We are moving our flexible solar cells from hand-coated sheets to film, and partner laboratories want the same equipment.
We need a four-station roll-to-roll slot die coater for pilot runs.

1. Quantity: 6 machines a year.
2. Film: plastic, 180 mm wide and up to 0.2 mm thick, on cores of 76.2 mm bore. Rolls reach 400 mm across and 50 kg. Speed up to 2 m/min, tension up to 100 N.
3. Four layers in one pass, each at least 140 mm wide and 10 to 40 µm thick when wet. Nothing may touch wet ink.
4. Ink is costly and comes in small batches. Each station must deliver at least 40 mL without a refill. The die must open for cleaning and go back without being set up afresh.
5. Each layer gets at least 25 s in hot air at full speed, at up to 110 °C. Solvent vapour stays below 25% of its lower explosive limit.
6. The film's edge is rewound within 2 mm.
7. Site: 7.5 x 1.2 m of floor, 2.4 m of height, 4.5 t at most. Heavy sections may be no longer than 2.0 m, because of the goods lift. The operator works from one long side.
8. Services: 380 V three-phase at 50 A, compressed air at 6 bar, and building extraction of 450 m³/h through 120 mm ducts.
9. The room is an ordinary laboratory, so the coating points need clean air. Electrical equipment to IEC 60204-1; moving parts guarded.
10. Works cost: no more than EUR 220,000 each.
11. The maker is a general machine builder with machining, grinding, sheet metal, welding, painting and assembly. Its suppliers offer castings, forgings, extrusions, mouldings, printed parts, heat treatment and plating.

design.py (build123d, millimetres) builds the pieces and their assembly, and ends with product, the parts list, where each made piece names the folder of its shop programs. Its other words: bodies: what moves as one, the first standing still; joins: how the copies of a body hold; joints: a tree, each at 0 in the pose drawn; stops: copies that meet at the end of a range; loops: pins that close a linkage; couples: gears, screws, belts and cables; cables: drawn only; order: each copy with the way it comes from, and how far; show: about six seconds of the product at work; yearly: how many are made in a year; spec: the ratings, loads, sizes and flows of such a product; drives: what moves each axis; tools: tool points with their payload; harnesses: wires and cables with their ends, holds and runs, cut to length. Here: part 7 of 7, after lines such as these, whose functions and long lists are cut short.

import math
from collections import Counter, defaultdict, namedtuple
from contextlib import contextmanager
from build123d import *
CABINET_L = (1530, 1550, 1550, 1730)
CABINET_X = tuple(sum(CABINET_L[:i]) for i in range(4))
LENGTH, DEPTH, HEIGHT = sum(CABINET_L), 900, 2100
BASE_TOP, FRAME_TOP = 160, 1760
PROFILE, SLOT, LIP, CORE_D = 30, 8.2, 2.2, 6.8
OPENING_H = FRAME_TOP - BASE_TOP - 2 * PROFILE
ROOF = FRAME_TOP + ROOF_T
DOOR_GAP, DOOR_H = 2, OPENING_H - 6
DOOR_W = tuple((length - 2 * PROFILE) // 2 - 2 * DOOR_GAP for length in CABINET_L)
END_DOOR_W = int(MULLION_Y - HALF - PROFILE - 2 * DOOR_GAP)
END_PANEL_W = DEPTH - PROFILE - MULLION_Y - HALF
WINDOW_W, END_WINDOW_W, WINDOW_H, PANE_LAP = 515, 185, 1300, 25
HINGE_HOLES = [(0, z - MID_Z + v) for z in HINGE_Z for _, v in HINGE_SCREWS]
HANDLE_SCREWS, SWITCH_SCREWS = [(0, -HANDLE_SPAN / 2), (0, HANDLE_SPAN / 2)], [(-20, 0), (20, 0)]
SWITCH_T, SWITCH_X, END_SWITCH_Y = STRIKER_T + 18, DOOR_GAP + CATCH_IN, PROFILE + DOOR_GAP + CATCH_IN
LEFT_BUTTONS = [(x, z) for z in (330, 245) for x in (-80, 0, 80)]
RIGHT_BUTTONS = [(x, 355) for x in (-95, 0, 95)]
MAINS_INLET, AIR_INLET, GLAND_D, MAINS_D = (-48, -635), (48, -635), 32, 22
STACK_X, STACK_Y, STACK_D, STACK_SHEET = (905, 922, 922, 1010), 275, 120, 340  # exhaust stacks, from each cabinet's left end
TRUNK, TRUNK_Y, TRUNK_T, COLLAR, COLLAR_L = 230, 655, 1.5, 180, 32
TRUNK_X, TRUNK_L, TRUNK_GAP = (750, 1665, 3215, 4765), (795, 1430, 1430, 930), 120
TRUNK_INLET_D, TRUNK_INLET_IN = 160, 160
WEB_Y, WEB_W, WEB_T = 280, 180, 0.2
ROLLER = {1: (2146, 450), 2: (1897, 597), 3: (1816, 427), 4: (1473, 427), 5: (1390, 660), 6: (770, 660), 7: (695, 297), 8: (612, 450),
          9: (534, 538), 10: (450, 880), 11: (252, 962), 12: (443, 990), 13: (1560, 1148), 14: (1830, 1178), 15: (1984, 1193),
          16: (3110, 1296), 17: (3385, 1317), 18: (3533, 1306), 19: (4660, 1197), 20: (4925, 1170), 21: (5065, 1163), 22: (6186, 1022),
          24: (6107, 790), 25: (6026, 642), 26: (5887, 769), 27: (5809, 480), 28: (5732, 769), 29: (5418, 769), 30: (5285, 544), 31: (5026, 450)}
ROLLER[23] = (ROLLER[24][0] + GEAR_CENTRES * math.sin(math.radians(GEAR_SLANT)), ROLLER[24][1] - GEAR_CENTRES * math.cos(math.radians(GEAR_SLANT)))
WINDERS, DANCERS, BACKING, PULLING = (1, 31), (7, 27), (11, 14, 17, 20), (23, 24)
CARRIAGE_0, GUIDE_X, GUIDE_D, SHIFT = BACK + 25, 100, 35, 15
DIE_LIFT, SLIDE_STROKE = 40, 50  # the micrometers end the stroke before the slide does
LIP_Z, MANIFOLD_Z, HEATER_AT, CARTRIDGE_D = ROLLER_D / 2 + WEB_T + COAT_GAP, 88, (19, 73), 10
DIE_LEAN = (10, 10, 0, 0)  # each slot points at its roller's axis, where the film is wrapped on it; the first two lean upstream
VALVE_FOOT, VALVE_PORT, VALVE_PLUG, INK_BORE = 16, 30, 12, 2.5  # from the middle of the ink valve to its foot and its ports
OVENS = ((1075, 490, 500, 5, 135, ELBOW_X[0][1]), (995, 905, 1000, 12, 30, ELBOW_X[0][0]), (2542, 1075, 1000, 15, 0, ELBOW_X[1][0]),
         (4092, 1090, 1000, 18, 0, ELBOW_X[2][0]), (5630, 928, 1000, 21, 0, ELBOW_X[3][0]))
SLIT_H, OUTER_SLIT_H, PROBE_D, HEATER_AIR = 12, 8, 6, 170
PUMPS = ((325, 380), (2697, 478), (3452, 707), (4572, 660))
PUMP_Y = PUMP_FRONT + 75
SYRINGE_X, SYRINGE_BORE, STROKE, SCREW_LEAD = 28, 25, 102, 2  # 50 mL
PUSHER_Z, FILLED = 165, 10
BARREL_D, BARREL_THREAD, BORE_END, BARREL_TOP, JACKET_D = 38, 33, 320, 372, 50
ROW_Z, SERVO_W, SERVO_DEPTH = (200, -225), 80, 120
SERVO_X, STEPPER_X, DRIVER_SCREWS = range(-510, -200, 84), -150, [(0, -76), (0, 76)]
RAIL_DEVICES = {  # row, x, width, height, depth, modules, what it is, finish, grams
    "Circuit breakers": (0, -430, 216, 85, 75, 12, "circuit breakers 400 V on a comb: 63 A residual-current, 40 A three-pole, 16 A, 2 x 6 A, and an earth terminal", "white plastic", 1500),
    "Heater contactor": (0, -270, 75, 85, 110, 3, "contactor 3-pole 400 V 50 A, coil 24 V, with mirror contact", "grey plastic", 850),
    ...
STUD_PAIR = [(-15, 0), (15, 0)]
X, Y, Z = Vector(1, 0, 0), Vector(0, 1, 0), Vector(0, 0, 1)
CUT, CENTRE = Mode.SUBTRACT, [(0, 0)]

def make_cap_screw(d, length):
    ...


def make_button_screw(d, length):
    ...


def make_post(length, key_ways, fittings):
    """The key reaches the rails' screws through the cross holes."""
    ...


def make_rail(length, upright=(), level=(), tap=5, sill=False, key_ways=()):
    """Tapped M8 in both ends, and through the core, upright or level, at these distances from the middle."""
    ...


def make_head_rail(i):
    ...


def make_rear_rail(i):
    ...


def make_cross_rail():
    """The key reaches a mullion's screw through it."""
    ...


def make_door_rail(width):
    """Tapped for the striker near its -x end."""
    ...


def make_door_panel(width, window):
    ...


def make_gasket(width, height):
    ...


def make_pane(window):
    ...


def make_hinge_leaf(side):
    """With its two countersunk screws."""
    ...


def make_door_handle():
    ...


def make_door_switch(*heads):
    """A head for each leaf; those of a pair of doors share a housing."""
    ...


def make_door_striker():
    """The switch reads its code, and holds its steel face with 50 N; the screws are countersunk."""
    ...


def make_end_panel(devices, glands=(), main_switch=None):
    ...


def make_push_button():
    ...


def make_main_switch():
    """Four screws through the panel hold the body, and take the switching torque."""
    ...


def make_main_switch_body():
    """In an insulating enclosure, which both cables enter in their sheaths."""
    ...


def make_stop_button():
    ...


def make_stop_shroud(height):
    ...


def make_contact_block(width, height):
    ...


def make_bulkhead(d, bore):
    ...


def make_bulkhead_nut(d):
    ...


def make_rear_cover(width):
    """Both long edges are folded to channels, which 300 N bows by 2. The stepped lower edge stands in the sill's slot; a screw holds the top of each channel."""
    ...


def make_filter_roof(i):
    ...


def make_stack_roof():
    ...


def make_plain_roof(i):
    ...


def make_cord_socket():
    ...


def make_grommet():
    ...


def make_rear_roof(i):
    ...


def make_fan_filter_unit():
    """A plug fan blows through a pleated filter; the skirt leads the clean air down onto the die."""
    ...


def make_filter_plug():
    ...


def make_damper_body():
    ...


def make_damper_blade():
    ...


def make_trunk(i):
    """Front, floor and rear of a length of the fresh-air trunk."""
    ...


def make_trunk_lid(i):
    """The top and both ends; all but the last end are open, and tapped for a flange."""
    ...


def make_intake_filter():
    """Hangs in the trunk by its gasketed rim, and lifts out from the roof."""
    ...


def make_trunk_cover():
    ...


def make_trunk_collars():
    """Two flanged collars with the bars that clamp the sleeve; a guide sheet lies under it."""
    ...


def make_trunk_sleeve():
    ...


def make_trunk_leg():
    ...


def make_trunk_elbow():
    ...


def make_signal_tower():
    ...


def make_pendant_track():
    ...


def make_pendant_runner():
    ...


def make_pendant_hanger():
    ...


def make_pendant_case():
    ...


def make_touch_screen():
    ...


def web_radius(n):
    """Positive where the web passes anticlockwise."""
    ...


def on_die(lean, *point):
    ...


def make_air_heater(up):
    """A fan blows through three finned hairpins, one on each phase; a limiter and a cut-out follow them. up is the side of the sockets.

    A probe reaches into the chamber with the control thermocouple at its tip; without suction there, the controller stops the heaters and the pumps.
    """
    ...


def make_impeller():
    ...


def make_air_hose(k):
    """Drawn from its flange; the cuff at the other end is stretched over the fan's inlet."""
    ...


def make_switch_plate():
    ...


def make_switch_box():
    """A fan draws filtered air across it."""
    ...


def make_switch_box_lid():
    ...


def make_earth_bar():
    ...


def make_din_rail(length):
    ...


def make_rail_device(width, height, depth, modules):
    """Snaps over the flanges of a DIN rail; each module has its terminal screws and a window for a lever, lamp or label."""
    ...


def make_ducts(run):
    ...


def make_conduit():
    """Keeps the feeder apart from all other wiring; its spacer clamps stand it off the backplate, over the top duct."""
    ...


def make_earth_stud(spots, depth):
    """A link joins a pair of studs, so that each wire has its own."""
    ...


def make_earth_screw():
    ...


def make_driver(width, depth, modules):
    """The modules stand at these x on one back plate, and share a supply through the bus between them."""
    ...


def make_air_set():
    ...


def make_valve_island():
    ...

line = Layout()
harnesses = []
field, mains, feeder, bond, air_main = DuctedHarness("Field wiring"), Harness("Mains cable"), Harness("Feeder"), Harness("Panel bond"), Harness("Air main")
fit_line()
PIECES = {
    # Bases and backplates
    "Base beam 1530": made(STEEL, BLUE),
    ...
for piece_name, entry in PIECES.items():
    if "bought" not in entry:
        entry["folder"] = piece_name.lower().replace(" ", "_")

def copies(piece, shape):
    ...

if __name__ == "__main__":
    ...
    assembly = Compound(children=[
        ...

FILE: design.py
        *copies("Small air heater", make_air_heater(-1)),  # Small air heater
        *copies("Air heater", make_air_heater(1)),  # Air heater
        *copies("Small heater impeller", make_impeller()),  # Small heater impeller
        *copies("Fan impeller", make_impeller()),  # Fan impeller
        *copies("Air hose 0", make_air_hose(0)),  # Air hose 0
        *copies("Air hose 1", make_air_hose(1)),  # Air hose 1
        *copies("Air hose 2", make_air_hose(2)),  # Air hose 2
        *copies("Air hose 3", make_air_hose(3)),  # Air hose 3
        *copies("Air hose 4", make_air_hose(4)),  # Air hose 4
        *copies("Corner post", make_post(FRAME_TOP - BASE_TOP, (X, Y), HINGE_HOLES)),  # Corner post
        *copies("Sill rail 1530", make_rail(CABINET_L[0] - 2 * PROFILE, sill=True)),  # Sill rail 1530
        *copies("Sill rail 1550", make_rail(CABINET_L[1] - 2 * PROFILE, sill=True)),  # Sill rail 1550
        *copies("Sill rail 1730", make_rail(CABINET_L[3] - 2 * PROFILE, sill=True)),  # Sill rail 1730
        *copies("Head rail 1", make_head_rail(0)),  # Head rail 1
        *copies("Head rail 2", make_head_rail(1)),  # Head rail 2
        *copies("Head rail 3", make_head_rail(2)),  # Head rail 3
        *copies("Head rail 4", make_head_rail(3)),  # Head rail 4
        *copies("Rear rail 1530", make_rear_rail(0)),  # Rear rail 1530
        *copies("Rear rail 1550", make_rear_rail(1)),  # Rear rail 1550
        *copies("Rear rail 1730", make_rear_rail(3)),  # Rear rail 1730
        *copies("Cross rail", make_cross_rail()),  # Cross rail
        *copies("Mullion", make_rail(OPENING_H, level=[z for _, z in HINGE_HOLES], tap=6)),  # Mullion
        *copies("Hinge stile", make_post(DOOR_H, (X,), HINGE_HOLES)),  # Hinge stile
        *copies("Handle stile", make_post(DOOR_H, (X,), HANDLE_SCREWS)),  # Handle stile
        *copies("Door rail 731", make_door_rail(DOOR_W[0])),  # Door rail 731
        *copies("Door rail 741", make_door_rail(DOOR_W[1])),  # Door rail 741
        *copies("Door rail 831", make_door_rail(DOOR_W[3])),  # Door rail 831
        *copies("Door rail 426", make_door_rail(END_DOOR_W)),  # Door rail 426
        *copies("Door panel 731", make_door_panel(DOOR_W[0], WINDOW_W)),  # Door panel 731
        *copies("Door panel 741", make_door_panel(DOOR_W[1], WINDOW_W)),  # Door panel 741
        *copies("Door panel 831", make_door_panel(DOOR_W[3], WINDOW_W)),  # Door panel 831
        *copies("Door panel 426", make_door_panel(END_DOOR_W, END_WINDOW_W)),  # Door panel 426
        *copies("Door gasket 731", make_gasket(DOOR_W[0] - 2 * PROFILE, DOOR_H - 2 * PROFILE)),  # Door gasket 731
        *copies("Door gasket 741", make_gasket(DOOR_W[1] - 2 * PROFILE, DOOR_H - 2 * PROFILE)),  # Door gasket 741
        *copies("Door gasket 831", make_gasket(DOOR_W[3] - 2 * PROFILE, DOOR_H - 2 * PROFILE)),  # Door gasket 831
        *copies("Door gasket 426", make_gasket(END_DOOR_W - 2 * PROFILE, DOOR_H - 2 * PROFILE)),  # Door gasket 426
        *copies("Pane", make_pane(WINDOW_W)),  # Pane
        *copies("End pane", make_pane(END_WINDOW_W)),  # End pane
        *copies("Door handle", make_door_handle()),  # Door handle
        *copies("Door hinge fixed leaf", make_hinge_leaf(-1)),  # Door hinge fixed leaf
        *copies("Door hinge moving leaf", make_hinge_leaf(1)),  # Door hinge moving leaf
        *copies("Door switch", make_door_switch(0)),  # Door switch
        *copies("Twin door switch", make_door_switch(-SWITCH_X, SWITCH_X)),  # Twin door switch
        *copies("Door striker", make_door_striker()),  # Door striker
        *copies("Left end panel", make_end_panel(LEFT_BUTTONS + [AIR_INLET], [MAINS_INLET], LEFT_BUTTONS[2])),  # Left end panel
        *copies("Right end panel", make_end_panel(RIGHT_BUTTONS)),  # Right end panel
        *copies("End panel gasket", make_gasket(END_PANEL_W, OPENING_H)),  # End panel gasket
        *copies("Push button", make_push_button()),  # Push button
        *copies("Stop button", make_stop_button()),  # Stop button
        *copies("Stop button shroud", make_stop_shroud(30)),  # Stop button shroud
        *copies("Stop button disc", make_stop_shroud(6)),  # Stop button disc
        *copies("Contact block", make_contact_block(30, 40)),  # Contact block
        *copies("Main switch", make_main_switch()),  # Main switch
        *copies("Main switch body", make_main_switch_body()),  # Main switch body
        *copies("Mains gland", make_bulkhead(GLAND_D, MAINS_D)),  # Mains gland
        *copies("Gland nut", make_bulkhead_nut(GLAND_D)),  # Gland nut
        *copies("Air inlet", make_bulkhead(22, 8)),  # Air inlet
        *copies("Bulkhead nut", make_bulkhead_nut(22)),  # Bulkhead nut
        *copies("Rear cover 1530", make_rear_cover(DOOR_W[0])),  # Rear cover 1530
        *copies("Rear cover 1550", make_rear_cover(DOOR_W[1])),  # Rear cover 1550
        *copies("Rear cover 1730", make_rear_cover(DOOR_W[3])),  # Rear cover 1730
        *copies("Filter roof 735", make_filter_roof(0)),  # Filter roof 735
        *copies("Filter roof 752", make_filter_roof(1)),  # Filter roof 752
        *copies("Filter roof 840", make_filter_roof(3)),  # Filter roof 840
        *copies("Stack roof", make_stack_roof()),  # Stack roof
        *copies("Plain roof 1", make_plain_roof(0)),  # Plain roof 1
        *copies("Plain roof 2", make_plain_roof(1)),  # Plain roof 2
        *copies("Plain roof 3", make_plain_roof(2)),  # Plain roof 3
        *copies("Plain roof 4", make_plain_roof(3)),  # Plain roof 4
        *copies("Rear roof 1530", make_rear_roof(0)),  # Rear roof 1530
        *copies("Rear roof 1550", make_rear_roof(1)),  # Rear roof 1550
        *copies("Rear roof 1730", make_rear_roof(3)),  # Rear roof 1730
        *copies("Fan filter unit", make_fan_filter_unit()),  # Fan filter unit
        *copies("Filter plug", make_filter_plug()),  # Filter plug
        *copies("Grommet", make_grommet()),  # Grommet
        *copies("Cord socket", make_cord_socket()),  # Cord socket
        *copies("Damper body", make_damper_body()),  # Damper body
        *copies("Damper blade", make_damper_blade()),  # Damper blade
        *copies("Signal tower", make_signal_tower()),  # Signal tower
        *copies("Trunk 795", make_trunk(0)),  # Trunk 795
        *copies("Trunk 1430", make_trunk(1)),  # Trunk 1430
        *copies("Trunk 930", make_trunk(3)),  # Trunk 930
        *copies("Trunk lid 795", make_trunk_lid(0)),  # Trunk lid 795
        *copies("Trunk lid 1430", make_trunk_lid(1)),  # Trunk lid 1430
        *copies("Trunk lid 930", make_trunk_lid(3)),  # Trunk lid 930
        *copies("Trunk leg", make_trunk_leg()),  # Trunk leg
        *copies("Trunk cover", make_trunk_cover()),  # Trunk cover
        *copies("Intake filter", make_intake_filter()),  # Intake filter
        *copies("Trunk collars", make_trunk_collars()),  # Trunk collars
        *copies("Trunk sleeve", make_trunk_sleeve()),  # Trunk sleeve
        *copies("Trunk elbow", make_trunk_elbow()),  # Trunk elbow
        *copies("Pendant track", make_pendant_track()),  # Pendant track
        *copies("Pendant runner", make_pendant_runner()),  # Pendant runner
        *copies("Pendant hanger", make_pendant_hanger()),  # Pendant hanger
        *copies("Pendant case", make_pendant_case()),  # Pendant case
        *copies("Touch screen", make_touch_screen()),  # Touch screen
        *copies("Switch plate", make_switch_plate()),  # Switch plate
        *copies("Switch box", make_switch_box()),  # Switch box
        *copies("Switch box lid", make_switch_box_lid()),  # Switch box lid
        *copies("DIN rail 1100", make_din_rail(1100)),  # DIN rail 1100
        *copies("DIN rail 670", make_din_rail(670)),  # DIN rail 670
        *copies("Panel duct", make_ducts("Panel duct")),  # Panel duct
        *copies("Left ducts", make_ducts("Left ducts")),  # Left ducts
        *copies("Right ducts", make_ducts("Right ducts")),  # Right ducts
        *copies("Feeder conduit", make_conduit()),  # Feeder conduit
        *copies("Servo drive", make_driver(SERVO_W, SERVO_DEPTH, SERVO_X)),  # Servo drive
        *copies("Stepper drive", make_driver(100, 80, [0])),  # Stepper drive
        *copies("Circuit breakers", make_rail_device(*RAIL_DEVICES["Circuit breakers"][2:6])),  # Circuit breakers
        *copies("Heater contactor", make_rail_device(*RAIL_DEVICES["Heater contactor"][2:6])),  # Heater contactor
        *copies("Drive contactor", make_rail_device(*RAIL_DEVICES["Drive contactor"][2:6])),  # Drive contactor
        *copies("Safety relay", make_rail_device(*RAIL_DEVICES["Safety relay"][2:6])),  # Safety relay
        *copies("Power supply", make_rail_device(*RAIL_DEVICES["Power supply"][2:6])),  # Power supply
        *copies("Controller", make_rail_device(*RAIL_DEVICES["Controller"][2:6])),  # Controller
        *copies("Solid-state relays", make_rail_device(*RAIL_DEVICES["Solid-state relays"][2:6])),  # Solid-state relays
        *copies("Terminals", make_rail_device(*RAIL_DEVICES["Terminals"][2:6])),  # Terminals
        *copies("Earth bar", make_earth_bar()),  # Earth bar
        *copies("Earth stud", make_earth_stud(STUD_PAIR, 12)),  # Earth stud
        *copies("Earth screw", make_earth_screw()),  # Earth screw
        *copies("Panel earth stud", make_earth_stud(CENTRE, 0)),  # Panel earth stud
        *copies("Air set", make_air_set()),  # Air set
        *copies("Valve island", make_valve_island()),  # Valve island
        *copies("Button screw M4x10", make_button_screw(4, 10)),  # Button screw M4x10
        *copies("Button screw M5x8", make_button_screw(5, 8)),  # Button screw M5x8
        *copies("Button screw M5x12", make_button_screw(5, 12)),  # Button screw M5x12
        *copies("Button screw M5x25", make_button_screw(5, 25)),  # Button screw M5x25
        *copies("Button screw M6x12", make_button_screw(6, 12)),  # Button screw M6x12
        *copies("Button screw M6x30", make_button_screw(6, 30)),  # Button screw M6x30
        *copies("Button screw M8x16", make_button_screw(8, 16)),  # Button screw M8x16
        *copies("Cap screw M5x60", make_cap_screw(5, 60)),  # Cap screw M5x60
        *copies("Cap screw M5x70", make_cap_screw(5, 70)),  # Cap screw M5x70
        *copies("Cap screw M6x16", make_cap_screw(6, 16)),  # Cap screw M6x16
        *copies("Cap screw M6x35", make_cap_screw(6, 35)),  # Cap screw M6x35
        *copies("Cap screw M8x16", make_cap_screw(8, 16)),  # Cap screw M8x16
        *copies("Cap screw M8x25", make_cap_screw(8, 25)),  # Cap screw M8x25
        *copies("Cap screw M8x35", make_cap_screw(8, 35)),  # Cap screw M8x35
        *copies("Cap screw M8x40", make_cap_screw(8, 40)),  # Cap screw M8x40
        *copies("Cap screw M8x45", make_cap_screw(8, 45)),  # Cap screw M8x45
        *copies("Cap screw M8x55", make_cap_screw(8, 55)),  # Cap screw M8x55
        *copies("Cap screw M8x100", make_cap_screw(8, 100)),  # Cap screw M8x100
        *copies("Cap screw M10x20", make_cap_screw(10, 20)),  # Cap screw M10x20
        *copies("Cap screw M10x35", make_cap_screw(10, 35)),  # Cap screw M10x35
        *copies("Cap screw M10x45", make_cap_screw(10, 45)),  # Cap screw M10x45
    ])


def web_run(length):
    """The angle of each roller when that length of film has passed; roller 23 follows by its gear."""
    return {f"roller {n}": round(math.degrees(length / abs(web_radius(n)))) for n in ROLLER if n != PULLING[0]}


def each(joint, value, numbers=(1, 2, 3, 4)):
    return {f"{joint} {n}": value for n in numbers}


product = {
    "name": "Four-station roll-to-roll slot die coater",
    "yearly": 6,
    "pieces": PIECES,
    "bodies": dict(line.bodies),
    "joins": line.joins,
    "joints": line.joints,
    "stops": line.stops,
    "loops": line.loops,
    "couples": line.couples,
    "drives": line.drives,
    "tools": [{"on": f"Air shaft-{k + 1}", "at": [ROLLER[n][0], WEB_Y, ROLLER[n][1]], "payload_kg": 50} for k, n in enumerate(WINDERS)],

    # Supplies
    #   380 V three-phase, 43 A: gland, enclosed main switch with trip, feeder in its conduit, residual-current breaker, circuit breakers
    #   24 V, 20 A: power supply, behind a breaker of 6 A
    #   air, 6 bar: inlet, air set with safety dump valve, valve island
    #   extraction, 405 m3/h: the building's fan, joined to the four dampers
    # Loads, with what drives or reads them (CIRCUITS names each cable)
    #   5 air heaters and 4 pairs of die heaters: breaker 40 A, heater contactor, solid-state relays, each switched by an output of the controller
    #   13 thermocouples, 5 flow switches and 5 suction switches: controller
    #   7 servo motors (backing rollers, winders, main drive): breaker 16 A, drive contactor, servo drives as in SERVO_OF
    #   5 oven fans and 4 filter units: breaker 6 A, terminals; they run on after a stop
    #   4 pump motors: stepper drive; 4 syringe jackets, 4 work lamps, 2 ionisers and the switch box's fan: 24 V terminals
    #   2 pendants: the controller's fieldbus; 2 edge actuators and the valve island: the same, with their 24 V from the safety relay
    #   4 encoders, 8 pump limit switches, 2 edge sensors, 2 dancer sensors, 6 push buttons, 4 pilot lamps, signal tower: controller
    #   8 stop buttons and 10 door switches: safety relay. Each sets safe torque off, drops the drive contactor, the stepper drive and SAFE24V, and dumps the air;
    #     the stop buttons also drop the heater contactor. Both contactors and the dump valve report back before a restart.
    #   4 die lifts, 2 dancer cylinders, 2 air knives: valve island
    # Earth
    #   from the earth bar a wire to each backplate and drive, one to the main switch's panel, and a core to each motor, heater, fan and filter unit
    #   0 V is joined to the earth bar at the power supply
    #   from each backplate a wire to the earth screw through its rear roof and rear rail; each rear cover has two screws in that rail, and each front roof one in the backplate
    #   the screws' seats on the sheets, and the profiles' threads, seats and butt faces, are masked in coating
    "cables": line.cables,
    "harnesses": harnesses,
    "order": line.order,
    "show": [
        {"move": {**each("door", 100, (1, 3, 4, 7, 8)), **each("die lift", DIE_LIFT), **each("ink valve", 90), "pendant 2": -500}, "seconds": 1.2},
        {"move": {**each("pump", FILLED - STROKE), **each("dancer", -6, (1, 2))}, "seconds": 0.8},
        {"move": {**each("die lift", 0), **each("ink valve", 0), "unwind shift": 4, "rewind shift": -4}, "seconds": 0.6},
        {"move": {**web_run(500), **each("pump", 0), **each("dancer", 0, (1, 2)), **each("fan", 3600, range(len(OVENS))), "unwind shift": 0, "rewind shift": 0},
         "seconds": 3, "steady": True},
        {"move": {**each("door", 0, (1, 3, 4, 7, 8)), "pendant 2": 0}, "seconds": 1},
    ],
    "spec": {
        "size": [None, None, HEIGHT],
        "grams": 3800000,
        "volts": 380,
        "watts": 28000,
        "mates": [["Corner post-1", "slot B8"], ["Pull roller-1", "keyed shaft 30"], ["Roller gear-1", "keyed hub 30"], ["Air shaft-1", "KM 6 thread"],
                  ["Air shaft-1", "shaft seat 6206"], ["Bearing housing-1", "housing seat 6206"], ["Backing roller-1", "shaft seat 6205"],
                  ["Front cheek-1", "housing seat 6205"], ["Right end panel-1", "22 hole"]],
        "work": [{"drive": "pump 1", "by": "motor", "out": "pump 1", "travel": STROKE, "newtons": 300, "rated": 800},  # 6 bar on the piston
                 {"drive": "die lift 1", "by": "fluid", "out": "die lift 1", "travel": DIE_LIFT, "newtons": 100, "rated": 310},
                 {"drive": "unwind shift", "by": "motor", "out": "unwind shift", "travel": 2 * SHIFT, "newtons": 200, "rated": 600}],
        "loads": [{"on": "Air shaft-1", "newtons": 500, "way": [0, 0, -1], "at": [ROLLER[1][0], WEB_Y, ROLLER[1][1]]},  # a full roll
                  {"on": "Idler shell-1", "newtons": 240, "way": [0, 0, -1], "at": [ROLLER[2][0], WEB_Y, ROLLER[2][1]]},  # twice the web's tension
                  {"in": "Syringe barrel-1", "bar": 6}],
        "flows": [{"of": "ink", "bar": 6, "bore": INK_BORE, "in": [PUMPS[0][0] + SYRINGE_X, PUMP_Y, PUMPS[0][1] + BORE_END - 4],
                   "out": list(on_die(DIE_LEAN[0], 2, WEB_Y, MANIFOLD_Z) + (ROLLER[BACKING[0]][0], 0, ROLLER[BACKING[0]][1])), "open": {"ink valve 1": 0}, "shut": {"ink valve 1": 90}},
                  {"of": "air", "bar": 0.005, "bore": 2, "in": [TRUNK_X[3] + TRUNK_L[3] - TRUNK_INLET_IN, TRUNK_Y, HEIGHT - 10],
                   "out": [CABINET_X[3] + STACK_X[3] + 20, STACK_Y, ROOF + 130], "open": {"damper 4": 0}}],
        "hot": {"Small air heater-1": HEATER_AIR, **{f"Air heater-{n}": HEATER_AIR for n in range(1, 5)}, **{f"Cartridge heater-{n}": 100 for n in range(1, 9)}},
    },
}
